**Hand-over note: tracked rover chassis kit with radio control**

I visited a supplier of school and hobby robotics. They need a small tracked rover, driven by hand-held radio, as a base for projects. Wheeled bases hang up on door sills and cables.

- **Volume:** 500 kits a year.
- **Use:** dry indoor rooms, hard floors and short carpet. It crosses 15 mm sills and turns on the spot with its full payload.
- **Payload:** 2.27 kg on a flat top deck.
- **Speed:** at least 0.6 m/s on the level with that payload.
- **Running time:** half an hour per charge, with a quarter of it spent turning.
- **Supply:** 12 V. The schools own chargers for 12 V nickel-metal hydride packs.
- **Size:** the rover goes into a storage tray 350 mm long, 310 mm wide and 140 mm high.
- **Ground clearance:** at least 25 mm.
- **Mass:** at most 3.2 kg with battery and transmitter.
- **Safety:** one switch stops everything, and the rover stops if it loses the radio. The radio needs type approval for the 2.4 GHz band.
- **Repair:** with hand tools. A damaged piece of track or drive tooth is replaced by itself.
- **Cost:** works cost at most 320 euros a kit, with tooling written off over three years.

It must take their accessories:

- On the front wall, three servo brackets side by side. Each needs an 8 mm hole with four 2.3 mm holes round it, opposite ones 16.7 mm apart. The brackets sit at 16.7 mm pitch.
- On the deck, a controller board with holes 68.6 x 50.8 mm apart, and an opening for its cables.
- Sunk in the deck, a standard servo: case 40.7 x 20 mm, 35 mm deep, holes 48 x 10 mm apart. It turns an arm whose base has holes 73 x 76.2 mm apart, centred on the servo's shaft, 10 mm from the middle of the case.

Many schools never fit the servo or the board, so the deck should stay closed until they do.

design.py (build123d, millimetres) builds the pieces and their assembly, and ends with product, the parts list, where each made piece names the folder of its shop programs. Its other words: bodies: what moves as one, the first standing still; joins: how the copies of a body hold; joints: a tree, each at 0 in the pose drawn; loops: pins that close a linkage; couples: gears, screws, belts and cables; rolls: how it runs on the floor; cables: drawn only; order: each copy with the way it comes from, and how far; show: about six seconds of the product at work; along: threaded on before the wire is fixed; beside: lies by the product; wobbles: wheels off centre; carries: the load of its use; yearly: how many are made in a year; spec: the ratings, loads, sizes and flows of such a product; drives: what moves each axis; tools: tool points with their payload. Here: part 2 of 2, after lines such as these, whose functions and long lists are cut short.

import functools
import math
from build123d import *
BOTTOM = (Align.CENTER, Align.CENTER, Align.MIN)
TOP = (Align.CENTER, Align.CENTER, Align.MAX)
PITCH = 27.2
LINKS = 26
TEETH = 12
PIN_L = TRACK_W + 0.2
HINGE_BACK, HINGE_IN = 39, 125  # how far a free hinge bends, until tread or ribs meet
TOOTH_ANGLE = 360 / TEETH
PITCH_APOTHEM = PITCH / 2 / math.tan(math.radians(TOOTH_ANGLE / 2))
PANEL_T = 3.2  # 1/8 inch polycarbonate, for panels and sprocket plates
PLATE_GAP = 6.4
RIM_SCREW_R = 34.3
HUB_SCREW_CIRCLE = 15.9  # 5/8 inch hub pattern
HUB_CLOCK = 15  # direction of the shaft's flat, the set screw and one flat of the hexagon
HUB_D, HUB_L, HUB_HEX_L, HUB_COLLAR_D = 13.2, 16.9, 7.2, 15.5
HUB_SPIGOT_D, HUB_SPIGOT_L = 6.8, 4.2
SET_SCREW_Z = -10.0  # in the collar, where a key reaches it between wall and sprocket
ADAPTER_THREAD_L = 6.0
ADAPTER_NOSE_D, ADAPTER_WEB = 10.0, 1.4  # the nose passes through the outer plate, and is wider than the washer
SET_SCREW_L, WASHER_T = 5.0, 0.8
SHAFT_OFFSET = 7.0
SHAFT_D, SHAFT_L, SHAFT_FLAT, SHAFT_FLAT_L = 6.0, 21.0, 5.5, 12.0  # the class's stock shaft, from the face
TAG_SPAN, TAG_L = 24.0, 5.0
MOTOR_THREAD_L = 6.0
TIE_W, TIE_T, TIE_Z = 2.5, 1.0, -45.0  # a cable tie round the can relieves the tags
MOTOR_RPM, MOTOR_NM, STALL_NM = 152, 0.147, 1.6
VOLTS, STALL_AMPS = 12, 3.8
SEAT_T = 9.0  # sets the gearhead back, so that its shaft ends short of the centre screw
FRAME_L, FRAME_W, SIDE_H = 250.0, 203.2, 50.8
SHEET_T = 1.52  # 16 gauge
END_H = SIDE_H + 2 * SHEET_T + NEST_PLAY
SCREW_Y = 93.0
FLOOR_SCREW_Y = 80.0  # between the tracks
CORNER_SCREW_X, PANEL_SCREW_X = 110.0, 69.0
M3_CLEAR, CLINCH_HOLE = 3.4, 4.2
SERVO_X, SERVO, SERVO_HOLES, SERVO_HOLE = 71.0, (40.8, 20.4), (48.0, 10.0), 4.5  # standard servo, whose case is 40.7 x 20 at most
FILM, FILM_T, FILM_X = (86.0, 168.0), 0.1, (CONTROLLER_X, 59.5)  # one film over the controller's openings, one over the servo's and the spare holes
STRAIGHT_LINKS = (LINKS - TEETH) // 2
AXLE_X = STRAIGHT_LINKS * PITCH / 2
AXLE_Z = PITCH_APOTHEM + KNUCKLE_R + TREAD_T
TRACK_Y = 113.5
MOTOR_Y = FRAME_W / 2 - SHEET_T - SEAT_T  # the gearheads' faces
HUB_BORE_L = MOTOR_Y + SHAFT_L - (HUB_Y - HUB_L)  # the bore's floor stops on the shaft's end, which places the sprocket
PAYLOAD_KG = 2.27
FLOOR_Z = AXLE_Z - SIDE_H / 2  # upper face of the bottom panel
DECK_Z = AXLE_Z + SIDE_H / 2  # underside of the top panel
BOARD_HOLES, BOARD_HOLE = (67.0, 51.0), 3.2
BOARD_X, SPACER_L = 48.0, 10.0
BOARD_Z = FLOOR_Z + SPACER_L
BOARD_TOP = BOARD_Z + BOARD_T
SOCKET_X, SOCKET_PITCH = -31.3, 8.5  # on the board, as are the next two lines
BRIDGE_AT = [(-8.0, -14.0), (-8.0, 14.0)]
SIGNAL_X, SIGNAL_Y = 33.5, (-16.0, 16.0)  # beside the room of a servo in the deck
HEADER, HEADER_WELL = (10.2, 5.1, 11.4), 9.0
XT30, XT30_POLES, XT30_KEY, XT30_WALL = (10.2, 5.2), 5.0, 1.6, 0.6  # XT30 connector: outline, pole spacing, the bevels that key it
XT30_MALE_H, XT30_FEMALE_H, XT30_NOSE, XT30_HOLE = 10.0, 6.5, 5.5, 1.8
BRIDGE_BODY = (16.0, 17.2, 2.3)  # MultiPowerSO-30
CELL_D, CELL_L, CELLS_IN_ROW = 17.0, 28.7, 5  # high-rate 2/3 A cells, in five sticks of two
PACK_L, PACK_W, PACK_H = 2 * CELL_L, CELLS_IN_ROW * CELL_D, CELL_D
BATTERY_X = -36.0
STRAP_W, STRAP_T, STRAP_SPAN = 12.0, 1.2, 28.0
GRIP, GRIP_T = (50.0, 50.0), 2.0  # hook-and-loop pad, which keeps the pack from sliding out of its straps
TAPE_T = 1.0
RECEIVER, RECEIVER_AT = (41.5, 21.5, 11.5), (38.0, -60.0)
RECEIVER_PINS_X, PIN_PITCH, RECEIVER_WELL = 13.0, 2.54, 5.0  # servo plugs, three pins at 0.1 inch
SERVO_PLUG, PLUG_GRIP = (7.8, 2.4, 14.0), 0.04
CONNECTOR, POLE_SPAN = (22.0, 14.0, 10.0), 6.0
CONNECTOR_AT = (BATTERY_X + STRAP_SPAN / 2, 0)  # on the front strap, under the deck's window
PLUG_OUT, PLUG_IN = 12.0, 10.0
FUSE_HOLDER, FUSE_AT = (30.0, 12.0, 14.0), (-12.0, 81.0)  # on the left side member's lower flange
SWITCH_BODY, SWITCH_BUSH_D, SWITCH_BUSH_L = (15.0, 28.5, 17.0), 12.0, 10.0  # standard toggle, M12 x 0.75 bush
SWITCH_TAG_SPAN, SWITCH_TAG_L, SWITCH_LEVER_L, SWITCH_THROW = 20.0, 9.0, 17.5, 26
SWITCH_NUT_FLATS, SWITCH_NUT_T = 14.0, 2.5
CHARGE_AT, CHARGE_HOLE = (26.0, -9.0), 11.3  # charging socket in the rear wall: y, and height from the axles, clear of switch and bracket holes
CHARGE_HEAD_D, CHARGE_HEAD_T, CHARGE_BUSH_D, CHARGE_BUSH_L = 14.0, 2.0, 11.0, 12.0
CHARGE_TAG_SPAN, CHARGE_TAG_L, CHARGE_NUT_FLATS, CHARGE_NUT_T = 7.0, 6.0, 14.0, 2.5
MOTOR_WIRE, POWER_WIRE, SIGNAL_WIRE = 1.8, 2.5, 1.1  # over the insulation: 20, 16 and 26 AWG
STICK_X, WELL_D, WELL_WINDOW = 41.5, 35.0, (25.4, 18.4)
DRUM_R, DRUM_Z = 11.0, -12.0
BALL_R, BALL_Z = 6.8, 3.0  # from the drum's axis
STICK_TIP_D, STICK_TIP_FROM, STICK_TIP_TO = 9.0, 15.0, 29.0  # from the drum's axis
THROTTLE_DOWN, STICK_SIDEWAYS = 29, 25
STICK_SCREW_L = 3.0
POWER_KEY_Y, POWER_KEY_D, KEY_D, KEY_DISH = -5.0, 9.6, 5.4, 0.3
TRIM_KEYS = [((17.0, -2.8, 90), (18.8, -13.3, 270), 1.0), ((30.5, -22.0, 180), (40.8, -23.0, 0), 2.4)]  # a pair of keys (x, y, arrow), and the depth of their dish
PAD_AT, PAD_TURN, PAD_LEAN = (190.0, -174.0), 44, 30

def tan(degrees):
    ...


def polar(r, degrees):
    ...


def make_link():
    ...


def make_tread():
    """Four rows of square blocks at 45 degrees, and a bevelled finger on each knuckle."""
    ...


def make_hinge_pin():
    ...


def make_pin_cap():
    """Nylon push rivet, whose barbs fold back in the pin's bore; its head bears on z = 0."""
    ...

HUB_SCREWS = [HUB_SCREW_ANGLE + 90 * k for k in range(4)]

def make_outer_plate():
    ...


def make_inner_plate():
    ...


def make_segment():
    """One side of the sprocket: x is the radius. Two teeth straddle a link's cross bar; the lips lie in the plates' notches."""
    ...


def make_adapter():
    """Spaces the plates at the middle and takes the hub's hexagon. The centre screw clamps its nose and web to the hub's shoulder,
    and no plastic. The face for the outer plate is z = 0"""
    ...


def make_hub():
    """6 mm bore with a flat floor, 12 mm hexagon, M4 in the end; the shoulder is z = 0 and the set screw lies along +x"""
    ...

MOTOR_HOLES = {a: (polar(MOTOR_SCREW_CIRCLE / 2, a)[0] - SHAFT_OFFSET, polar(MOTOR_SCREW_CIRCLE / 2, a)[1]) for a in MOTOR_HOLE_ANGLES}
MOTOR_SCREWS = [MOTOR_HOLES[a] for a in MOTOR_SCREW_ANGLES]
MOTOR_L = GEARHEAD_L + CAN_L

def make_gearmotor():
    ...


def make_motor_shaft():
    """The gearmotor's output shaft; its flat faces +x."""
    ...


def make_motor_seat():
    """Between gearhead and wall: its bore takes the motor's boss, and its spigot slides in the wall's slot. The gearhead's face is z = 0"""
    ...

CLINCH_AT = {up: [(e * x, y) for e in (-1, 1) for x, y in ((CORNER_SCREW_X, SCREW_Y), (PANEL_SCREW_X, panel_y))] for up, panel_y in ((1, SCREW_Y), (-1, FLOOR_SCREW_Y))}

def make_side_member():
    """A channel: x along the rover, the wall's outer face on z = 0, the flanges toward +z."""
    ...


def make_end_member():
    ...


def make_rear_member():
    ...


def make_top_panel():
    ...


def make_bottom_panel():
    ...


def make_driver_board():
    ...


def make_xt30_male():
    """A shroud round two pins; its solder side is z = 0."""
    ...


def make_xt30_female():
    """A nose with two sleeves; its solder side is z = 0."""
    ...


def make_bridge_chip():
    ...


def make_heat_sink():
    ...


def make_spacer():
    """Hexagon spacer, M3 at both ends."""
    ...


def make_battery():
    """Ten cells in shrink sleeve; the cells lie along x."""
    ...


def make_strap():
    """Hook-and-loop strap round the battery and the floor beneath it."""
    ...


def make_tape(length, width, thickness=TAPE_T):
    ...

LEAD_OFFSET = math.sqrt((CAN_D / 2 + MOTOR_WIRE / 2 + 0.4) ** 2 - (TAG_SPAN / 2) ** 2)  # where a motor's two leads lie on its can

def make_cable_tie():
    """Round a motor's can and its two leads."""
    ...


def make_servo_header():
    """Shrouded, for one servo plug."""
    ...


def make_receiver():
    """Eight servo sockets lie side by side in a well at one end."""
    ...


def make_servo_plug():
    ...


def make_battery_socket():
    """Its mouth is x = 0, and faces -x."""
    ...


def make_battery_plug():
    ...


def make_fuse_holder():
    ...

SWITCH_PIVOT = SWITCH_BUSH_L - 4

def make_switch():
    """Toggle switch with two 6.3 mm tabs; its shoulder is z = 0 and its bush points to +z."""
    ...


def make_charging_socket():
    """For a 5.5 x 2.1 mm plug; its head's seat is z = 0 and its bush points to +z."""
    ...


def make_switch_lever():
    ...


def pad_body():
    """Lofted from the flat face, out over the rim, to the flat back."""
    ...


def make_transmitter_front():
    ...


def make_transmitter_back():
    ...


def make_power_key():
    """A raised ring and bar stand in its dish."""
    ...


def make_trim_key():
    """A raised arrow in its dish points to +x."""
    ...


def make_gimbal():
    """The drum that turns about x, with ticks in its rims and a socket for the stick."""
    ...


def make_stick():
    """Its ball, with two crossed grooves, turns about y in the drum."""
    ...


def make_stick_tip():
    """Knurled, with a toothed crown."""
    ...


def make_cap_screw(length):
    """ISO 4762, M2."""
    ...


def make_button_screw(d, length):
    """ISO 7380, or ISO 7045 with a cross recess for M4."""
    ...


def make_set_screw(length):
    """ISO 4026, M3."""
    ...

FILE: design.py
def make_nut(d, flats, high):
    with BuildPart() as nut:
        with BuildSketch():
            RegularPolygon(flats / 2, 6, major_radius=False)
            Circle(d / 2, mode=Mode.SUBTRACT)
        extrude(amount=high)
    return nut.part


def make_lock_nut():
    """ISO 10511 M2, with its nylon ring."""
    with BuildPart() as nut:
        add(make_nut(2, 4, 1.6))
        with Locations((0, 0, 1.6)):
            Cone(1.9, 1.6, 0.6, align=BOTTOM)
            Cylinder(2 / 2, 0.6, align=BOTTOM, mode=Mode.SUBTRACT)
    return nut.part


def make_washer(bore, outside, high):
    with BuildPart() as washer:
        Cylinder(outside / 2, high, align=BOTTOM)
        Cylinder(bore / 2, high, align=BOTTOM, mode=Mode.SUBTRACT)
    return washer.part


def make_clinch_nut():
    with BuildPart() as nut:
        Cylinder(3.15, 1.5, align=BOTTOM)
        Cylinder(CLINCH_HOLE / 2, 0.9, align=TOP)
        Cylinder(1.5, 4, mode=Mode.SUBTRACT)
    return nut.part


# ================================================================ Places

SIDES = {"right": -1, "left": 1}
CORNERS = {"right front": (1, -1), "right rear": (-1, -1), "left front": (1, 1), "left rear": (-1, 1)}


def outward(x, y, side):
    """On the axles' height, with z out of that side of the rover and y up."""
    return Pos(x, side * y, AXLE_Z) * Rot(0, 0, 180 if side > 0 else 0) * Rot(90, 0, 0)


def heading(slot):
    """The direction of the link in that place of the loop: along the floor, up round the front, back, and down round the rear."""
    half_laps, k = divmod(slot, LINKS // 2)
    return 180 * half_laps + TOOTH_ANGLE * max(k - STRAIGHT_LINKS, 0)


def bend(slot):
    return heading(slot) - heading(slot - 1)


PINS = [(-AXLE_X - PITCH / 2, AXLE_Z - PITCH_APOTHEM)]  # x and z
for slot in range(LINKS - 1):
    PINS.append(tuple(a + b for a, b in zip(PINS[-1], polar(PITCH, heading(slot)))))

LINK_PLACES = [Pos(x, s * TRACK_Y, z) * Rot(0, -heading(k), 0) * Pos(PITCH / 2, 0, 0) for s in SIDES.values() for k, (x, z) in enumerate(PINS)]
PIN_PLACES = [p * Pos(-PITCH / 2, 0, 0) * Rot(90, 0, 0) for p in LINK_PLACES]
CLOCKS = [Rot(0, 0, TOOTH_ANGLE * (e > 0)) for e, s in CORNERS.values()]  # the front sprockets stand one tooth on
SPROCKET_PLACES = [outward(e * AXLE_X, TRACK_Y, s) * clock for (e, s), clock in zip(CORNERS.values(), CLOCKS)]
RIM_PLACES = [p * Rot(0, 0, k * TOOTH_ANGLE) for p in SPROCKET_PLACES for k in range(TEETH)]
ADAPTER_PLACES = [p * Pos(0, 0, PLATE_GAP / 2) * Rot(0, 0, HUB_CLOCK) for p in SPROCKET_PLACES]
HUB_PLACES = [p * Pos(0, 0, -ADAPTER_WEB) for p in ADAPTER_PLACES]
SEATS = [outward(e * AXLE_X, MOTOR_Y, s) for e, s in CORNERS.values()]
MOTOR_PLACES = [p * Rot(0, 0, 180 if e == s else 0) for p, (e, s) in zip(SEATS, CORNERS.values())]
END_PLACES = [Rot(0, 0, turn) * Pos(FRAME_L / 2, 0, AXLE_Z) * Rot(0, 0, -90) * Rot(90, 0, 0) for turn in (0, 180)]
FACES = [Pos(0, 0, AXLE_Z) * Rot(turn, 0, 0) for turn in (0, 180)]  # top and bottom
SPACERS = [(BOARD_X + e * BOARD_HOLES[0] / 2, s * BOARD_HOLES[1] / 2) for e, s in CORNERS.values()]
SWITCH_PLACE = Pos(SHEET_T - FRAME_L / 2, 0, AXLE_Z) * Rot(0, -90, 0)  # in the middle hole of the rear wall
CHARGE_PLACE = Pos(-FRAME_L / 2, CHARGE_AT[0], AXLE_Z + CHARGE_AT[1]) * Rot(0, 90, 0)
TAPED_Z = FLOOR_Z + TAPE_T
STRAP_TOP = FLOOR_Z + GRIP_T + PACK_H + STRAP_T
SOCKET_MOUTH = (CONNECTOR_AT[0] - CONNECTOR[0] / 2, CONNECTOR_AT[1], STRAP_TOP + TAPE_T)
SUPPLY_PLACE = Pos(BOARD_X + SOCKET_X, 0, BOARD_TOP) * Rot(0, 0, 180)
MOTOR_SOCKET_Y = [s * SOCKET_PITCH * (2 if e > 0 else 1) for e, s in CORNERS.values()]  # the front motors take the outer ones
MOTOR_SOCKET_PLACES = [Pos(BOARD_X + SOCKET_X, y, BOARD_TOP) for y in MOTOR_SOCKET_Y]
MATED = Pos(0, 0, XT30_MALE_H + XT30_FEMALE_H) * Rot(180, 0, 0)  # a plug on its socket
HEADER_PLACES = [Pos(BOARD_X + SIGNAL_X, y, BOARD_TOP) * Rot(0, 0, 90) for y in SIGNAL_Y]
SERVO_PLUGS = [Pos(RECEIVER_AT[0] + RECEIVER_PINS_X, RECEIVER_AT[1] + k * PIN_PITCH, TAPED_Z + RECEIVER[2] - RECEIVER_WELL) for k in (3.5, 2.5)]
SERVO_PLUGS += [p * Pos(0, 0, HEADER[2] - HEADER_WELL) for p in HEADER_PLACES]
PAD_TILT = Rot(0, 0, PAD_TURN) * Rot(90 - PAD_LEAN, 0, 0)
PAD_PLACE = Pos(*PAD_AT, -(PAD_TILT * pad_body()).bounding_box().min.Z) * PAD_TILT
STICK_PLACES = [PAD_PLACE * Pos(s * STICK_X, 0, DRUM_Z) * Rot(tilt, 0, 0) for s, tilt in ((1, 0), (-1, THROTTLE_DOWN))]

if __name__ == "__main__":
    link, tread, pin, cap = make_link(), make_tread(), make_hinge_pin(), make_pin_cap()
    side, clinch, tie, header = make_side_member(), make_clinch_nut(), make_cable_tie(), make_servo_header()
    motor, shaft, seat, hub, adapter = make_gearmotor(), make_motor_shaft(), make_motor_seat(), make_hub(), make_adapter()
    outer, inner, segment = make_outer_plate(), make_inner_plate(), make_segment()
    m3x6, m3x8, m3x14, m4x8 = make_button_screw(3, 6), make_button_screw(3, 8), make_button_screw(3, 14), make_button_screw(4, 8)
    set_screw, xt30_male, xt30_female = make_set_screw(SET_SCREW_L), make_xt30_male(), make_xt30_female()
    m2x8, m2x16, m2_nut, washer = make_cap_screw(8), make_cap_screw(16), make_lock_nut(), make_washer(4.3, 9, WASHER_T)
    spacer, chip, sink, strap, servo_plug = make_spacer(), make_bridge_chip(), make_heat_sink(), make_strap(), make_servo_plug()
    gimbal, stick, tip, stick_screw, trim_key = make_gimbal(), make_stick(), make_stick_tip(), make_set_screw(STICK_SCREW_L), make_trim_key()
    face, film = PLATE_GAP / 2 + PANEL_T, make_tape(*FILM, FILM_T)
    assembly = Compound(children=[
        *[outward(0, FRAME_W / 2, s) * Rot(0, 180, 0) * side for s in SIDES.values()],  # Side member
        END_PLACES[0] * make_end_member(),  # End member-1
        END_PLACES[1] * make_rear_member(),  # Rear member-1
        Pos(0, 0, DECK_Z) * make_top_panel(),  # Top panel-1
        *[Pos(x, 0, DECK_Z + PANEL_T) * film for x in FILM_X],  # Deck film
        Pos(0, 0, FLOOR_Z - PANEL_T) * make_bottom_panel(),  # Bottom panel-1
        *[f * Pos(x, s * y, SIDE_H / 2 - SHEET_T) * Rot(180, 0, 0) * clinch for f, nuts in zip(FACES, CLINCH_AT.values()) for s in SIDES.values() for x, y in nuts],  # Clinch nut
        *[f * Pos(e * CORNER_SCREW_X, s * SCREW_Y, END_H / 2) * m3x6 for f in FACES for e, s in CORNERS.values()],  # Corner screw
        *[f * Pos(e * PANEL_SCREW_X, s * y, SIDE_H / 2 + PANEL_T) * m3x8 for f, y in zip(FACES, (SCREW_Y, FLOOR_SCREW_Y)) for e, s in CORNERS.values()],  # Panel screw
        *[p * motor for p in MOTOR_PLACES],  # Gear motor
        *[p * clock * Rot(0, 0, HUB_CLOCK) * shaft for p, clock in zip(SEATS, CLOCKS)],  # Motor shaft
        *[p * seat for p in MOTOR_PLACES],  # Motor seat
        *[p * Pos(x, y, SEAT_T + SHEET_T) * m3x14 for p in MOTOR_PLACES for x, y in MOTOR_SCREWS],  # Motor screw
        *[p * Pos(-SHAFT_OFFSET, 0, TIE_Z) * tie for p in MOTOR_PLACES],  # Cable tie
        *[p * hub for p in HUB_PLACES],  # Hub
        *[p * Pos(SHAFT_FLAT - SHAFT_D / 2 + SET_SCREW_L, 0, SET_SCREW_Z) * Rot(0, 90, 0) * set_screw for p in HUB_PLACES],  # Set screw
        *[p * adapter for p in ADAPTER_PLACES],  # Hub adapter
        *[p * Pos(0, 0, PLATE_GAP / 2) * outer for p in SPROCKET_PLACES],  # Outer plate
        *[p * Pos(0, 0, -face) * inner for p in SPROCKET_PLACES],  # Inner plate
        *[p * segment for p in RIM_PLACES],  # Segment
        *[p * Pos(RIM_SCREW_R, 0, face) * m2x16 for p in RIM_PLACES],  # Rim screw
        *[p * Pos(RIM_SCREW_R, 0, -face) * Rot(180, 0, 0) * m2_nut for p in RIM_PLACES],  # Rim nut
        *[p * Rot(0, 0, a) * Pos(HUB_SCREW_CIRCLE / 2, 0, PANEL_T) * m2x8 for p in ADAPTER_PLACES for a in HUB_SCREWS],  # Adapter screw
        *[p * Pos(0, 0, face) * washer for p in SPROCKET_PLACES],  # Centre washer
        *[p * Pos(0, 0, face + WASHER_T) * m4x8 for p in SPROCKET_PLACES],  # Centre screw
        *[p * link for p in LINK_PLACES],  # Link
        *[p * tread for p in LINK_PLACES],  # Tread
        *[p * pin for p in PIN_PLACES],  # Hinge pin
        *[p * Rot(turn, 0, 0) * Pos(0, 0, PIN_L / 2) * cap for p in PIN_PLACES for turn in (0, 180)],  # Pin cap
        *[Pos(x, y, FLOOR_Z) * spacer for x, y in SPACERS],  # Spacer
        *[Pos(x, y, FLOOR_Z - PANEL_T) * Rot(180, 0, 0) * m3x8 for x, y in SPACERS],  # Spacer screw
        Pos(BOARD_X, 0, BOARD_Z) * make_driver_board(),  # Driver board-1
        *[Pos(x, y, BOARD_TOP) * m3x6 for x, y in SPACERS],  # Board screw
        SUPPLY_PLACE * xt30_male,  # Supply socket-1
        SUPPLY_PLACE * MATED * xt30_female,  # Supply plug-1
        *[p * xt30_female for p in MOTOR_SOCKET_PLACES],  # Motor socket
        *[p * MATED * xt30_male for p in MOTOR_SOCKET_PLACES],  # Motor plug
        *[Pos(BOARD_X + x, y, BOARD_TOP) * chip for x, y in BRIDGE_AT],  # Bridge chip
        *[Pos(BOARD_X + x, y, BOARD_TOP + BRIDGE_BODY[2]) * sink for x, y in BRIDGE_AT],  # Heat sink
        *[p * header for p in HEADER_PLACES],  # Servo header
        Pos(BATTERY_X, 0, FLOOR_Z) * make_tape(*GRIP, GRIP_T),  # Battery pad-1
        Pos(BATTERY_X, 0, FLOOR_Z + GRIP_T) * make_battery(),  # Battery-1
        *[Pos(BATTERY_X + s * STRAP_SPAN / 2, 0, FLOOR_Z) * strap for s in (-1, 1)],  # Battery strap
        Pos(*CONNECTOR_AT, STRAP_TOP) * make_tape(STRAP_W, CONNECTOR[1]),  # Socket tape-1
        Pos(*SOCKET_MOUTH) * make_battery_socket(),  # Battery socket-1
        Pos(*SOCKET_MOUTH) * make_battery_plug(),  # Battery plug-1
        Pos(*FUSE_AT, FLOOR_Z + SHEET_T) * make_tape(FUSE_HOLDER[0] - 6, FUSE_HOLDER[1]),  # Fuse tape-1
        Pos(*FUSE_AT, TAPED_Z + SHEET_T) * make_fuse_holder(),  # Fuse holder-1
        Pos(*RECEIVER_AT, FLOOR_Z) * make_tape(RECEIVER[0] - 3, RECEIVER[1]),  # Receiver tape-1
        Pos(*RECEIVER_AT, TAPED_Z) * make_receiver(),  # Receiver-1
        *[p * servo_plug for p in SERVO_PLUGS],  # Servo plug
        SWITCH_PLACE * make_switch(),  # Main switch-1
        SWITCH_PLACE * Pos(0, 0, SWITCH_PIVOT) * Rot(SWITCH_THROW / 2, 0, 0) * make_switch_lever(),  # Switch lever-1
        SWITCH_PLACE * Pos(0, 0, SHEET_T) * make_nut(SWITCH_BUSH_D, SWITCH_NUT_FLATS, SWITCH_NUT_T),  # Switch nut-1
        CHARGE_PLACE * make_charging_socket(),  # Charging socket-1
        CHARGE_PLACE * Pos(0, 0, SHEET_T) * make_nut(CHARGE_BUSH_D, CHARGE_NUT_FLATS, CHARGE_NUT_T),  # Charging nut-1
        PAD_PLACE * make_transmitter_front(),  # Transmitter front-1
        PAD_PLACE * make_transmitter_back(),  # Transmitter back-1
        PAD_PLACE * Pos(0, POWER_KEY_Y, -1.5) * make_power_key(),  # Power key-1
        *[PAD_PLACE * Pos(s * x, y, -depth) * Rot(0, 0, 90 + s * (arrow - 90)) * trim_key for *pair, depth in TRIM_KEYS for x, y, arrow in pair for s in (1, -1)],  # Trim key
        *[p * gimbal for p in STICK_PLACES],  # Gimbal
        *[p * stick for p in STICK_PLACES],  # Stick
        *[p * tip for p in STICK_PLACES],  # Stick tip
        *[p * Pos(0, 0, STICK_TIP_TO - 0.5) * stick_screw for p in STICK_PLACES],  # Stick screw
    ])


# ================================================================ Product

def copies(name, index=0, count=1):
    """The names of the index-th run of so many copies."""
    return [f"{name}-{index * count + k + 1}" for k in range(count)]


def thread(d, pitch, start, stop, male=False):
    return {"male": male, "d": d, "pitch": pitch, "from": list(start), "to": list(stop)}


def made(folder, material, finish, **more):
    return {"folder": folder, "material": material, "finish": finish, **more}


def bought(name, material, finish, grams, **more):
    return {"bought": name, "material": material, "finish": finish, "grams": grams, **more}


ANODISED, BLACK, YELLOW = "#4a464e anodised aluminium", "#1c1c1e plastic", "#e0b020 plastic"
GEAR_MOTOR = "DC gear motor 37 mm, spur gearhead 50:1, 12 V 152 rpm, 3.8 A stalled, shaft 6 x 21"
TRANSMITTER = "radio control transmitter, 8 channels, 2.4 GHz"
SWITCH = "toggle switch, on-off, 12 V 20 A, M12 bush"
BATTERY_CONNECTOR = "keyed battery connector, two poles, 20 A"
TAPE = "double-sided foam tape 1 mm"

pieces = {
    "Side member": made("side_member", "aluminium 5052-H32", ANODISED),
    "End member": made("end_member", "aluminium 5052-H32", ANODISED),
    "Rear member": made("rear_member", "aluminium 5052-H32", ANODISED),
    "Top panel": made("top_panel", "PC", BLACK),
    "Bottom panel": made("bottom_panel", "PC", BLACK),
    "Motor seat": made("motor_seat", "aluminium 6061-T6", "aluminium"),
    "Hub": made("hub", "aluminium 6061-T6", "aluminium", threads=[thread(4, 0.7, (0, 0, HUB_SPIGOT_L), (0, 0, HUB_BORE_L - HUB_L)), thread(3, 0.5, (HUB_COLLAR_D / 2, 0, SET_SCREW_Z), (SHAFT_D / 2, 0, SET_SCREW_Z))]),
    "Hub adapter": made("hub_adapter", "aluminium 6061-T6", "black anodised aluminium", threads=[thread(2, 0.4, (*polar(HUB_SCREW_CIRCLE / 2, a), 0), (*polar(HUB_SCREW_CIRCLE / 2, a), -ADAPTER_THREAD_L)) for a in HUB_SCREWS]),
    "Outer plate": made("outer_plate", "PC", BLACK),
    "Inner plate": made("inner_plate", "PC", BLACK),
    "Segment": made("segment", "PA6", BLACK),
    "Link": made("link", "PP", "#a2a6ac plastic"),
    "Tread": made("tread", "TPE", "black rubber"),
    "Hinge pin": made("hinge_pin", "PA6", BLACK),
    "Driver board": made("driver_board", "FR4", "green plastic"),
    "Heat sink": made("heat_sink", "aluminium 6063-T6", "black anodised aluminium"),
    "Pin cap": bought("barbed nylon push rivet for a 2.8 mm hole", "PA6", BLACK, 0.14),
    "Clinch nut": {"bought": "CLINCH M3"},
    # Screws in metal get thread locker. It crazes polycarbonate, so those that touch a panel or plate have a nylon patch or a lock nut.
    "Corner screw": {"bought": "ISO7380 M3x6"},
    "Panel screw": {"bought": "ISO7380 M3x8"},
    "Motor screw": {"bought": "ISO7380 M3x14"},
    "Set screw": {"bought": "ISO4026 M3x5"},
    "Rim screw": {"bought": "ISO4762 M2x16"},
    "Rim nut": {"bought": "ISO10511 M2"},
    "Adapter screw": {"bought": "ISO4762 M2x8"},
    "Centre washer": {"bought": "ISO7089 M4"},
    "Centre screw": {"bought": "ISO7045 M4x8"},
    "Spacer screw": {"bought": "ISO7380 M3x8"},
    "Board screw": {"bought": "ISO7380 M3x6"},
    "Spacer": bought("hexagon spacer M3 x 10", "brass", "brass", 1.6, threads=[thread(3, 0.5, (0, 0, 0), (0, 0, SPACER_L))]),
    "Gear motor": bought(GEAR_MOTOR, "steel", "zinc steel", 170, threads=[thread(3, 0.5, (x, y, 0), (x, y, -MOTOR_THREAD_L)) for x, y in MOTOR_HOLES.values()]),
    "Motor shaft": bought(GEAR_MOTOR, "steel", "steel", 9),
    # The supply's socket is male and the motors' are female, so that the supply fits none of theirs.
    "Supply socket": bought("XT30UPB-M board connector, two poles, 15 A", "PA6", YELLOW, 0.9),
    "Supply plug": bought("XT30U-F cable connector, two poles, 15 A", "PA6", YELLOW, 0.9),
    "Motor socket": bought("XT30UPB-F board connector, two poles, 15 A", "PA6", YELLOW, 0.9),
    "Motor plug": bought("XT30U-M cable connector, two poles, 15 A", "PA6", YELLOW, 0.9),
    "Bridge chip": bought("VNH5019A-E H-bridge chip, 5.5 to 24 V, 12 A, 30 A peak", "epoxy", BLACK, 2),
    "Battery": bought("NiMH battery pack 12 V 1.6 Ah, 10 high-rate 2/3 A cells, 16 A, with thermal cut-out", "steel", "#2f8f4e plastic", 245),
    "Battery pad": bought("self-adhesive hook-and-loop pad 50 x 50", "fabric", "black fabric", 2),
    "Cable tie": bought("nylon cable tie 2.5 x 150", "PA6", "white plastic", 0.4),
    "Servo header": bought("shrouded header, three pins at 2.54 mm", "PA6", BLACK, 0.6),
    "Battery strap": bought("hook-and-loop strap 12 x 250", "fabric", "black fabric", 2),
    "Battery socket": bought(BATTERY_CONNECTOR, "PA6", "white plastic", 3),
    "Battery plug": bought(BATTERY_CONNECTOR, "PA6", "white plastic", 3),
    "Fuse holder": bought("in-line holder with blade fuse 32 V 10 A", "PA6", "#b02a20 plastic", 9),
    "Socket tape": bought("self-adhesive hook tape", "fabric", "black fabric", 0.1),
    "Fuse tape": bought(TAPE, "foam", "grey foam", 0.1),
    "Receiver tape": bought(TAPE, "foam", "grey foam", 0.2),
    "Receiver": bought("radio control receiver, 8 channels, 2.4 GHz, 5 V 30 mA, with failsafe", "ABS", BLACK, 7),
    "Servo plug": bought("servo plug, three pins at 2.54 mm", "PA6", BLACK, 0.4),
    "Main switch": bought(SWITCH, "bakelite", BLACK, 19, threads=[thread(SWITCH_BUSH_D, 0.75, (0, 0, 0), (0, 0, SWITCH_BUSH_L), male=True)]),
    "Switch lever": bought(SWITCH, "brass", "chrome", 4),
    "Switch nut": bought("panel nut M12 x 0.75", "brass", "chrome", 1.2, threads=[thread(SWITCH_BUSH_D, 0.75, (0, 0, 0), (0, 0, SWITCH_NUT_T))]),
    "Charging socket": bought("plastic panel socket for 5.5 x 2.1 mm DC plugs, 12 V 5 A, M11 bush", "PA6", BLACK, 3, threads=[thread(CHARGE_BUSH_D, 1, (0, 0, 0), (0, 0, CHARGE_BUSH_L), male=True)]),
    "Charging nut": bought("plastic panel nut M11 x 1", "PA6", BLACK, 0.2, threads=[thread(CHARGE_BUSH_D, 1, (0, 0, 0), (0, 0, CHARGE_NUT_T))]),
    "Deck film": bought("removable self-adhesive polyester film 0.1 x 86 x 168", "PET", BLACK, 2),
    "Transmitter front": bought(TRANSMITTER, "ABS", "#242426 plastic", 120),
    "Transmitter back": bought(TRANSMITTER, "ABS", "#242426 plastic", 95),
    "Power key": bought(TRANSMITTER, "ABS", BLACK, 0.3),
    "Trim key": bought(TRANSMITTER, "ABS", BLACK, 0.1),
    "Gimbal": bought(TRANSMITTER, "ABS", BLACK, 6),
    "Stick": bought(TRANSMITTER, "ABS", BLACK, 2),
    "Stick tip": bought(TRANSMITTER, "aluminium", "#d01820 paint", 2),
    "Stick screw": bought(TRANSMITTER, "steel", "zinc steel", 0.1),
}

# ---- Bodies and joints
bodies = {"frame": ["Side member-1"], "main switch": ["Switch lever-1"]}
joints, drives, loops, couples = [], [], [], []
BOARD_SOCKETS = ["Supply socket-1", *copies("Motor socket", 0, 4), *copies("Servo header", 0, 2)]
POWER_PLUGS = ["Supply plug-1", *copies("Motor plug", 0, 4)]
joins = [[nut, f"Side member-{t + 1}", "press"] for t in range(2) for nut in copies("Clinch nut", t, 4) + copies("Clinch nut", 3 - t, 4)]  # the sheet flows into their grooves
joins += [[part, "Driver board-1", "solder"] for part in (*BOARD_SOCKETS, *copies("Bridge chip", 0, 2))]
joins += [[f"Heat sink-{k}", f"Bridge chip-{k}", "glue"] for k in (1, 2)]  # thermal adhesive
joins += [[tie, motor, "tie"] for tie, motor in zip(copies("Cable tie", 0, 4), copies("Gear motor", 0, 4))]
joins += [[f"Battery strap-{k}", part, "tie"] for k in (1, 2) for part in ("Battery-1", "Bottom panel-1")]  # closed by hook and loop
joins += [["Battery pad-1", part, "glue"] for part in ("Battery-1", "Bottom panel-1")]  # one half is stuck to each, and the halves peel apart
# The plugs are held by their contacts' springs
joins += [[plug, socket, "press"] for plug, socket in zip([*copies("Servo plug", 0, 2), *POWER_PLUGS, *copies("Servo plug", 1, 2)], ["Receiver-1", "Receiver-1", *BOARD_SOCKETS])]
joins += [["Fuse tape-1", part, "glue"] for part in ("Fuse holder-1", "Side member-2")]
joins += [[film, "Top panel-1", "glue"] for film in copies("Deck film", 0, 2)]  # they peel off when an accessory is fitted
joins += [["Receiver tape-1", part, "glue"] for part in ("Receiver-1", "Bottom panel-1")]
joins += [["Socket tape-1", part, "glue"] for part in ("Battery socket-1", "Battery strap-2")]  # its hooks peel off the strap's loops

for i, (corner, (e, s)) in enumerate(CORNERS.items()):
    bodies[corner] = [c for name in ("Motor shaft", "Hub", "Set screw", "Hub adapter", "Outer plate", "Inner plate", "Centre washer", "Centre screw") for c in copies(name, i)]
    bodies[corner] += [c for name in ("Segment", "Rim screw", "Rim nut") for c in copies(name, i, TEETH)] + copies("Adapter screw", i, 4)
    joints.append({"name": corner, "type": "hinge", "on": "frame", "moves": corner, "at": [e * AXLE_X, s * (FRAME_W / 2 - SHEET_T), AXLE_Z], "axis": [0, 1, 0]})
    drives.append({"joint": corner, "by": copies("Gear motor", i) + copies("Motor shaft", i), "rated": MOTOR_NM, "peak": STALL_NM, "speed": 6 * MOTOR_RPM, "brake": False})

LEAD_LINK = STRAIGHT_LINKS
LEAD_SEGMENT = 3 * TEETH // 4 - 1
for t, (track, s) in enumerate(SIDES.items()):
    name = lambda slot: f"{track} link {slot % LINKS + 1}"
    at = lambda slot: [PINS[slot % LINKS][0], s * TRACK_Y, PINS[slot % LINKS][1]]
    for slot in range(LINKS):
        i = t * LINKS + slot
        bodies[name(slot)] = copies("Link", i) + copies("Tread", i) + copies("Hinge pin", i) + copies("Pin cap", i, 2)
        joins += [[*copies("Tread", i), *copies("Link", i), "overmould"], *[[cap, *copies("Hinge pin", i), "press"] for cap in copies("Pin cap", i, 2)]]
    joints.append({"name": f"{track} track", "type": "hinge", "on": "frame", "moves": name(LEAD_LINK), "at": [AXLE_X, s * TRACK_Y, AXLE_Z], "axis": [0, 1, 0]})
    couples.append({"follows": f"{track} track", "drive": f"{track} front", "ratio": 1, "between": copies("Link", t * LINKS + LEAD_LINK) + copies("Segment", 2 * t * TEETH + LEAD_SEGMENT)})
    for slot in range(LEAD_LINK + 1, LEAD_LINK + LINKS):
        joints.append({"name": f"{track} hinge {slot % LINKS + 1}", "type": "hinge", "on": name(slot - 1), "moves": name(slot), "at": at(slot), "axis": [0, -1, 0],
                       "range": [-HINGE_BACK - bend(slot), HINGE_IN - bend(slot)], "limp": True})
    loops.append({"between": [name(LEAD_LINK - 1), name(LEAD_LINK)], "at": at(LEAD_LINK), "axis": [0, 1, 0]})

joints.append({"name": "main switch", "type": "hinge", "on": "frame", "moves": "main switch", "at": (SWITCH_PLACE * Pos(0, 0, SWITCH_PIVOT)).position, "axis": [0, 0, 1],
               "range": [-SWITCH_THROW, 0], "holds_by": ["Main switch-1", "Switch lever-1"]})
# The right stick drives and steers, and springs back to the middle; the left one stays where it is put, fore and aft.
STICKS = [("drive stick", "steering stick", [-THROTTLE_DOWN, THROTTLE_DOWN], "hand"), ("left stick", "left stick sideways", [-2 * THROTTLE_DOWN, 0], ["Transmitter front-1", "Gimbal-2"])]
for i, (place, (fore_aft, sideways, travel, held)) in enumerate(zip(STICK_PLACES, STICKS)):
    bodies[fore_aft], bodies[sideways] = copies("Gimbal", i), copies("Stick", i) + copies("Stick tip", i) + copies("Stick screw", i)
    joints.append({"name": fore_aft, "type": "hinge", "on": "frame", "moves": fore_aft, "at": place.position, "axis": [*polar(1, PAD_TURN), 0], "range": travel, "holds_by": held})
    joints.append({"name": sideways, "type": "hinge", "on": fore_aft, "moves": sideways, "at": (place * Pos(0, 0, BALL_Z)).position, "axis": place.y_axis.direction,
                   "range": [-STICK_SIDEWAYS, STICK_SIDEWAYS], "holds_by": "hand"})


# ---- Wiring
def wire(d, colour, *corners):
    """A wire along straight runs between these corners, which it takes in bends of four diameters."""
    points = [Vector(c) for c in corners]
    ways = [(b - a).normalized() for a, b in zip(points, points[1:])]
    through = [(points[0], ways[0])]
    for corner, before, after in zip(points[1:], ways, ways[1:]):
        back = 4 * d * tan(before.get_angle(after) / 2)
        through += [(corner - before * back, before), (corner + after * back, after)]
    through.append((points[-1], ways[-1]))
    return {"d": d, "finish": f"{colour} rubber", "through": [["frame", [round(v, 2) for v in p], [round(v, 3) for v in w]] for p, w in through]}


PLUG_TOP, REAR_POLE_X, FRONT_POLE_X = BOARD_TOP + XT30_MALE_H + XT30_FEMALE_H, BOARD_X + SOCKET_X - XT30_POLES / 2, BOARD_X + SOCKET_X + XT30_POLES / 2
TAG_X, TAG_Y = AXLE_X - SHAFT_OFFSET - 1.4, MOTOR_Y - MOTOR_L - TAG_L + 1
POLE_Z, LOFT_Z = SOCKET_MOUTH[2] + CONNECTOR[2] / 2, DECK_Z - 6
PLUS_Y, MINUS_Y = CONNECTOR_AT[1] + POLE_SPAN / 2, CONNECTOR_AT[1] - POLE_SPAN / 2
PACK_END, PACK_Z, CAN_SIDE = BATTERY_X - PACK_L / 2, FLOOR_Z + GRIP_T + PACK_H / 2, AXLE_X - SHAFT_OFFSET - LEAD_OFFSET
SOCKET_END, PLUG_END = SOCKET_MOUTH[0] + CONNECTOR[0], SOCKET_MOUTH[0] - PLUG_OUT
SWITCH_TAG_X = SHEET_T - FRAME_L / 2 + SWITCH_BODY[2] + SWITCH_TAG_L

# Rails
#   12 V, 10 A: NiMH battery (good for 16 A) > keyed connector > 10 A fuse > main switch > the driver's supply socket J1, in 16 AWG.
#       The switch is the stop: it cuts all four drives. Four motors that start together take 12 A for a moment, which the fuse passes.
#   5 V, 1 A: the driver's step-down converter, for its controller, and through the servo leads for the receiver.
# Loads and inputs
#   right front and right rear motor (3.8 A stalled each): bridge U1, sockets J4 and J5, a red and a black 20 AWG wire each
#   left front and left rear motor (3.8 A stalled each): bridge U2, sockets J6 and J7, likewise
#       Each motor has its own resettable fuse on the driver, F1 to F4. It holds 1.25 A, against 0.9 A in a loaded turn on the spot,
#       and trips from 2.5 A: a jammed track's motors are cut off in a few seconds, until the stick is let go.
#   receiver: throttle to J2 and steering to J3, by two three-core servo leads, plugged at both ends; the receiver's failsafe is set to neutral
#   There are no brakes, encoders, sensors or fans.
# The motors' leads and the switch's harness stay with the frame. They take a loop through the side bays, so that the bottom panel comes
# 100 mm clear, and six keyed plugs free it. The battery is charged through the socket in the rear wall, with the main switch off.
# At the switch the leads end in insulated push-on terminals, which aren't drawn
cables = []
for (e, s), socket_y in zip(CORNERS.values(), MOTOR_SOCKET_Y):
    for colour, pole_x, tag in (("red", REAR_POLE_X, e), ("black", FRONT_POLE_X, -e)):
        tag_z, bay_y, z = AXLE_Z + tag * TAG_SPAN / 2, 91 + 3 * (tag > 0), LOFT_Z - (7 if e > 0 else 3)
        corners = [(e * TAG_X, TAG_Y, tag_z), (e * CAN_SIDE, TAG_Y, tag_z), (e * CAN_SIDE, 54, tag_z), (e * 55, bay_y, tag_z), (pole_x, bay_y, z), (pole_x, s * socket_y, z), (pole_x, s * socket_y, PLUG_TOP)]
        cables.append(wire(MOTOR_WIRE, colour, *[(x, s * y, height) for x, y, height in corners]))
FUSE_IN, FUSE_OUT, FUSE_Z = FUSE_AT[0] + FUSE_HOLDER[0] / 2, FUSE_AT[0] - FUSE_HOLDER[0] / 2, TAPED_Z + SHEET_T + FUSE_HOLDER[2] / 2
TAB_Y = SWITCH_TAG_SPAN / 2
cables += [wire(POWER_WIRE, colour, (PACK_END, s * CELL_D, PACK_Z), (-76, s * CELL_D, PACK_Z), (-76, y, POLE_Z), (PLUG_END, y, POLE_Z)) for colour, s, y in (("red", 1, PLUS_Y), ("black", -1, MINUS_Y))]
cables += [
    wire(POWER_WIRE, "red", (SOCKET_END, PLUS_Y, POLE_Z), (2, PLUS_Y, POLE_Z), (2, 36, POLE_Z), (16, 56, FUSE_Z), (16, FUSE_AT[1], FUSE_Z), (FUSE_IN, FUSE_AT[1], FUSE_Z)),
    wire(POWER_WIRE, "red", (FUSE_OUT, FUSE_AT[1], FUSE_Z), (-50, FUSE_AT[1], FUSE_Z), (-50, FUSE_AT[1], LOFT_Z), (-50, 26, LOFT_Z), (-76, TAB_Y, LOFT_Z), (-88, TAB_Y, AXLE_Z), (SWITCH_TAG_X, TAB_Y, AXLE_Z)),
    wire(POWER_WIRE, "red", (SWITCH_TAG_X, -TAB_Y, AXLE_Z), (-88, -TAB_Y, AXLE_Z), (-76, -TAB_Y, LOFT_Z), (-50, -26, LOFT_Z), (-50, -66, LOFT_Z), (-4, -66, LOFT_Z),
         (-4, 0, LOFT_Z), (FRONT_POLE_X, 0, LOFT_Z), (FRONT_POLE_X, 0, PLUG_TOP)),
    wire(POWER_WIRE, "black", (SOCKET_END, MINUS_Y, POLE_Z), (2, MINUS_Y, POLE_Z), (2, -50, POLE_Z), (-20, -50, POLE_Z), (-20, -24, LOFT_Z - 5), (-4, 0, LOFT_Z - 5),
         (REAR_POLE_X, 0, LOFT_Z - 5), (REAR_POLE_X, 0, PLUG_TOP)),
]
# The charging socket's plus goes to the switch's tag on the fuse's side, and its minus to the battery socket, each beside the wire that is there.
CHARGE_END, CHARGE_Y = CHARGE_BUSH_L + CHARGE_TAG_L - FRAME_L / 2, CHARGE_AT[0]
CHARGE_PLUS_Z, CHARGE_MINUS_Z = [AXLE_Z + CHARGE_AT[1] + s * CHARGE_TAG_SPAN / 2 for s in (1, -1)]
cables += [
    wire(MOTOR_WIRE, "red", (CHARGE_END, CHARGE_Y, CHARGE_PLUS_Z), (-89, CHARGE_Y, CHARGE_PLUS_Z), (-89, TAB_Y, AXLE_Z - 2.4), (SWITCH_TAG_X, TAB_Y, AXLE_Z - 2.4)),
    wire(MOTOR_WIRE, "black", (CHARGE_END, CHARGE_Y, CHARGE_MINUS_Z), (-88, CHARGE_Y, CHARGE_MINUS_Z), (-70, CHARGE_Y, POLE_Z + 2.5), (-2, CHARGE_Y, POLE_Z + 2.5),
         (-2, MINUS_Y, POLE_Z + 2.5), (SOCKET_END, MINUS_Y, POLE_Z + 2.5)),
]
# The right header's lead runs straight to the receiver; the left one's goes round behind the room of a servo in the deck.
for at_receiver, at_driver, level in zip(SERVO_PLUGS[:2], SERVO_PLUGS[2:], (LOFT_Z - 5, LOFT_Z + 1)):
    for k, colour in ((-1, "black"), (0, "red"), (1, "white")):
        start, stop = [(p * Pos(k * PIN_PITCH, 0, SERVO_PLUG[2])).position for p in (at_driver, at_receiver)]
        behind = SERVO_X - SERVO[0] / 2 - 12 - k * PIN_PITCH
        way = [(start.X, start.Y), *[(behind, start.Y), (behind, -30)] * (start.Y > 0), (stop.X, stop.Y)]
        cables.append(wire(SIGNAL_WIRE, colour, start, *[(x, y, level + k * 1.5) for x, y in way], stop))

# ---- Order of assembly
UP, DOWN, FORE, AFT = (0, 0, 1), (0, 0, -1), (1, 0, 0), (-1, 0, 0)


def put(names, way=None, travel=20):
    return {"put": names, **({"from": list(way), "travel": travel} if way else {})}


order = []
for t, (track, s) in enumerate(SIDES.items()):
    steps = [put(copies("Side member", t)), put(copies("Clinch nut", t, 4), DOWN, 5), put(copies("Clinch nut", 3 - t, 4), UP, 5)]
    for i in (2 * t, 2 * t + 1):
        order.append({"group": f"motor {i + 1}", "steps": [put(copies("Gear motor", i) + copies("Motor shaft", i)), {"put": copies("Cable tie", i), "in_place": "tied"}, put(copies("Motor seat", i), (0, s, 0), 25)]})
        steps += [put([f"@motor {i + 1}"], (0, -s, 0), 45), put(copies("Motor screw", i, 3), (0, s, 0))]
    if s > 0:
        steps += [put(["Fuse tape-1"], (0, -1, 0)), {"put": ["Fuse holder-1"], "path": [[0, 0, 3], [0, -25, 0]]}]
    order.append({"group": f"{track} side", "steps": steps})


def corner_screws(*corners):
    """The upper screws of these corners, then the lower ones, whose count starts on the left."""
    return [put([f"Corner screw-{4 * face + (list(CORNERS).index(corner) + 2 * face) % 4 + 1}" for corner in corners], way) for face, way in enumerate((UP, DOWN))]


# Each corner is screwed before the next member comes; the bottom panel squares the frame.
order += [
    {"group": "rear end", "steps": [  # switch and nut step aside for the slanting lever
        put(["Rear member-1"]), {"put": ["Main switch-1", "Switch lever-1"], "path": [[SWITCH_BUSH_L + 1, 0, 0], [0, 2.5, 0], [45, 0, 0]]},
        {"put": ["Switch nut-1"], "path": [[-SWITCH_BUSH_L, 0, 0], [0, -2.5, 0], [-25, 0, 0]]},
        put(["Charging socket-1"], AFT, 25), put(["Charging nut-1"], FORE, 25)]},
    put(["@right side"]), put(["End member-1"], FORE, 30), *corner_screws("right front"), put(["@left side"], AFT, 30), *corner_screws("left front"),
    put(["@rear end"], AFT, 40), *corner_screws("right rear", "left rear"),
]

# The electrics go in with the bottom panel, and are plugged up from above while the box is open.
order += [
    {"group": "driver", "steps": [put(["Driver board-1"]), put(copies("Bridge chip", 0, 2), UP), put(BOARD_SOCKETS, UP), put(copies("Heat sink", 0, 2), UP)]},
    {"group": "floor", "steps": [
        put(["Bottom panel-1"]), put(copies("Spacer", 0, 4), UP), put(copies("Spacer screw", 0, 4), DOWN), put(["@driver"], UP), put(copies("Board screw", 0, 4), UP, 25),
        put(["Receiver tape-1", "Battery pad-1"], UP, 35), put(["Receiver-1"], UP, 35), *[put([plug], UP, 30) for plug in copies("Servo plug", 0, 4)],
        put(["Battery-1"], UP, 35), {"put": copies("Battery strap", 0, 2), "in_place": "tied"}]},
    put(["@floor"], DOWN, 75), put(copies("Panel screw", 1, 4), DOWN, 45),
    *[put([plug], UP, 40) for plug in POWER_PLUGS], put(["Socket tape-1"], UP, 40), put(["Battery socket-1"], UP, 40), {"put": ["Battery plug-1"], "path": [[-PLUG_IN - 2, 0, 0], [0, 0, 35]]},
    put(["Top panel-1"], UP), put(copies("Panel screw", 0, 4), UP), put(copies("Deck film", 0, 2), UP),
]
for i, (corner, (e, s)) in enumerate(CORNERS.items()):
    out, back, segments = (0, s, 0), (0, -s, 0), copies("Segment", i, TEETH)
    order += [
        put(copies("Hub", i), out), put(copies("Set screw", i), (HUB_PLACES[i] * Pos(1, 0, 0)).position - HUB_PLACES[i].position, 10),
        {"group": f"{corner} sprocket", "steps": [
            put(copies("Outer plate", i)), put(copies("Hub adapter", i), back), put(copies("Adapter screw", i, 4), out), put(segments[0::2], back), put(segments[1::2], back),
            put(copies("Inner plate", i), back), put(copies("Rim screw", i, TEETH), out), put(copies("Rim nut", i, TEETH), back)]},
        put([f"@{corner} sprocket"], out, 25), put(copies("Centre washer", i), out), put(copies("Centre screw", i), out),
    ]
# With a track on, its motors are slid apart until the upper run sags 10 mm, and their screws are tightened through the petals.
# A link comes from its mould with the tread on, and a track is pinned together on the bench, wrapped round and closed by its last pin
for t, (track, s) in enumerate(SIDES.items()):
    for slot in range(LINKS):
        i, (x, z) = t * LINKS + slot, polar(1, heading(slot) - 90)
        order += [{"group": f"link {i + 1}", "steps": [put(copies("Link", i)), put(copies("Tread", i), (x, 0, z), 10)]}, put([f"@link {i + 1}"], (x, 0, z))]
    caps = copies("Pin cap", t, 2 * LINKS)
    outer_caps, inner_caps = caps[t::2], caps[1 - t::2]
    order += [put(copies("Hinge pin", t, LINKS), (0, s, 0), PIN_L + 5), put(outer_caps, (0, s, 0), 12)]
    for slot, cap in enumerate(inner_caps):
        x, z = polar(30, heading(slot) - 90)
        order.append({"put": [cap], "path": [[0, -s * 12, 0], [x, 0, z]]})
TRANSMITTER_PARTS = ["Transmitter front-1", "Transmitter back-1", "Power key-1", *copies("Trim key", 0, 8), *copies("Gimbal", 0, 2), *copies("Stick", 0, 2), *copies("Stick tip", 0, 2),
                     *copies("Stick screw", 0, 2)]
order.append(put(TRANSMITTER_PARTS, (*polar(1, PAD_TURN - 90), 0), 60))


def tracks_at(links):
    """Both tracks run on by so many links."""
    move = {"right front": links * TOOTH_ANGLE}
    for track in SIDES:
        move |= {f"{track} hinge {slot + 1}": bend(slot - links) - bend(slot) for slot in range(LINKS) if slot != LEAD_LINK}
    return move


HALF_TURN = TEETH // 2
show = []
for stick, run, seconds in ((18, range(-1, -HALF_TURN - 1, -1), 0.3), (-18, range(1 - HALF_TURN, 1), 0.3), (THROTTLE_DOWN, range(-1, -HALF_TURN - 1, -1), 0.12), (-THROTTLE_DOWN, range(1 - HALF_TURN, 1), 0.12)):
    show += [{"move": {"drive stick": stick}, "seconds": 0.25}, *[{"move": tracks_at(links), "seconds": seconds, "steady": True} for links in run]]
show.append({"move": {"drive stick": 0}, "seconds": 0.25})

product = {
    "name": "Tracked rover kit with radio control",
    "yearly": 500,
    "pieces": pieces,
    "bodies": bodies,
    "joins": joins,
    "joints": joints,
    "loops": loops,
    "couples": couples,
    "drives": drives,
    "tools": [{"on": "Top panel-1", "at": [0, 0, DECK_Z + PANEL_T], "payload_kg": PAYLOAD_KG}],
    "carries": [{"on": ["Top panel-1"], "newtons": round(9.81 * PAYLOAD_KG, 1)}],
    "rolls": {"along": [1, 0, 0], "wheels": [[corner, *copies("Segment", i, TEETH)] for i, corner in enumerate(CORNERS)], "driven_by": "right front", "wobbles": True},
    "cables": cables,
    "beside": TRANSMITTER_PARTS,
    "order": order,
    "show": show,
    "spec": {
        "grams": 2850,
        "volts": VOLTS,
    },
}
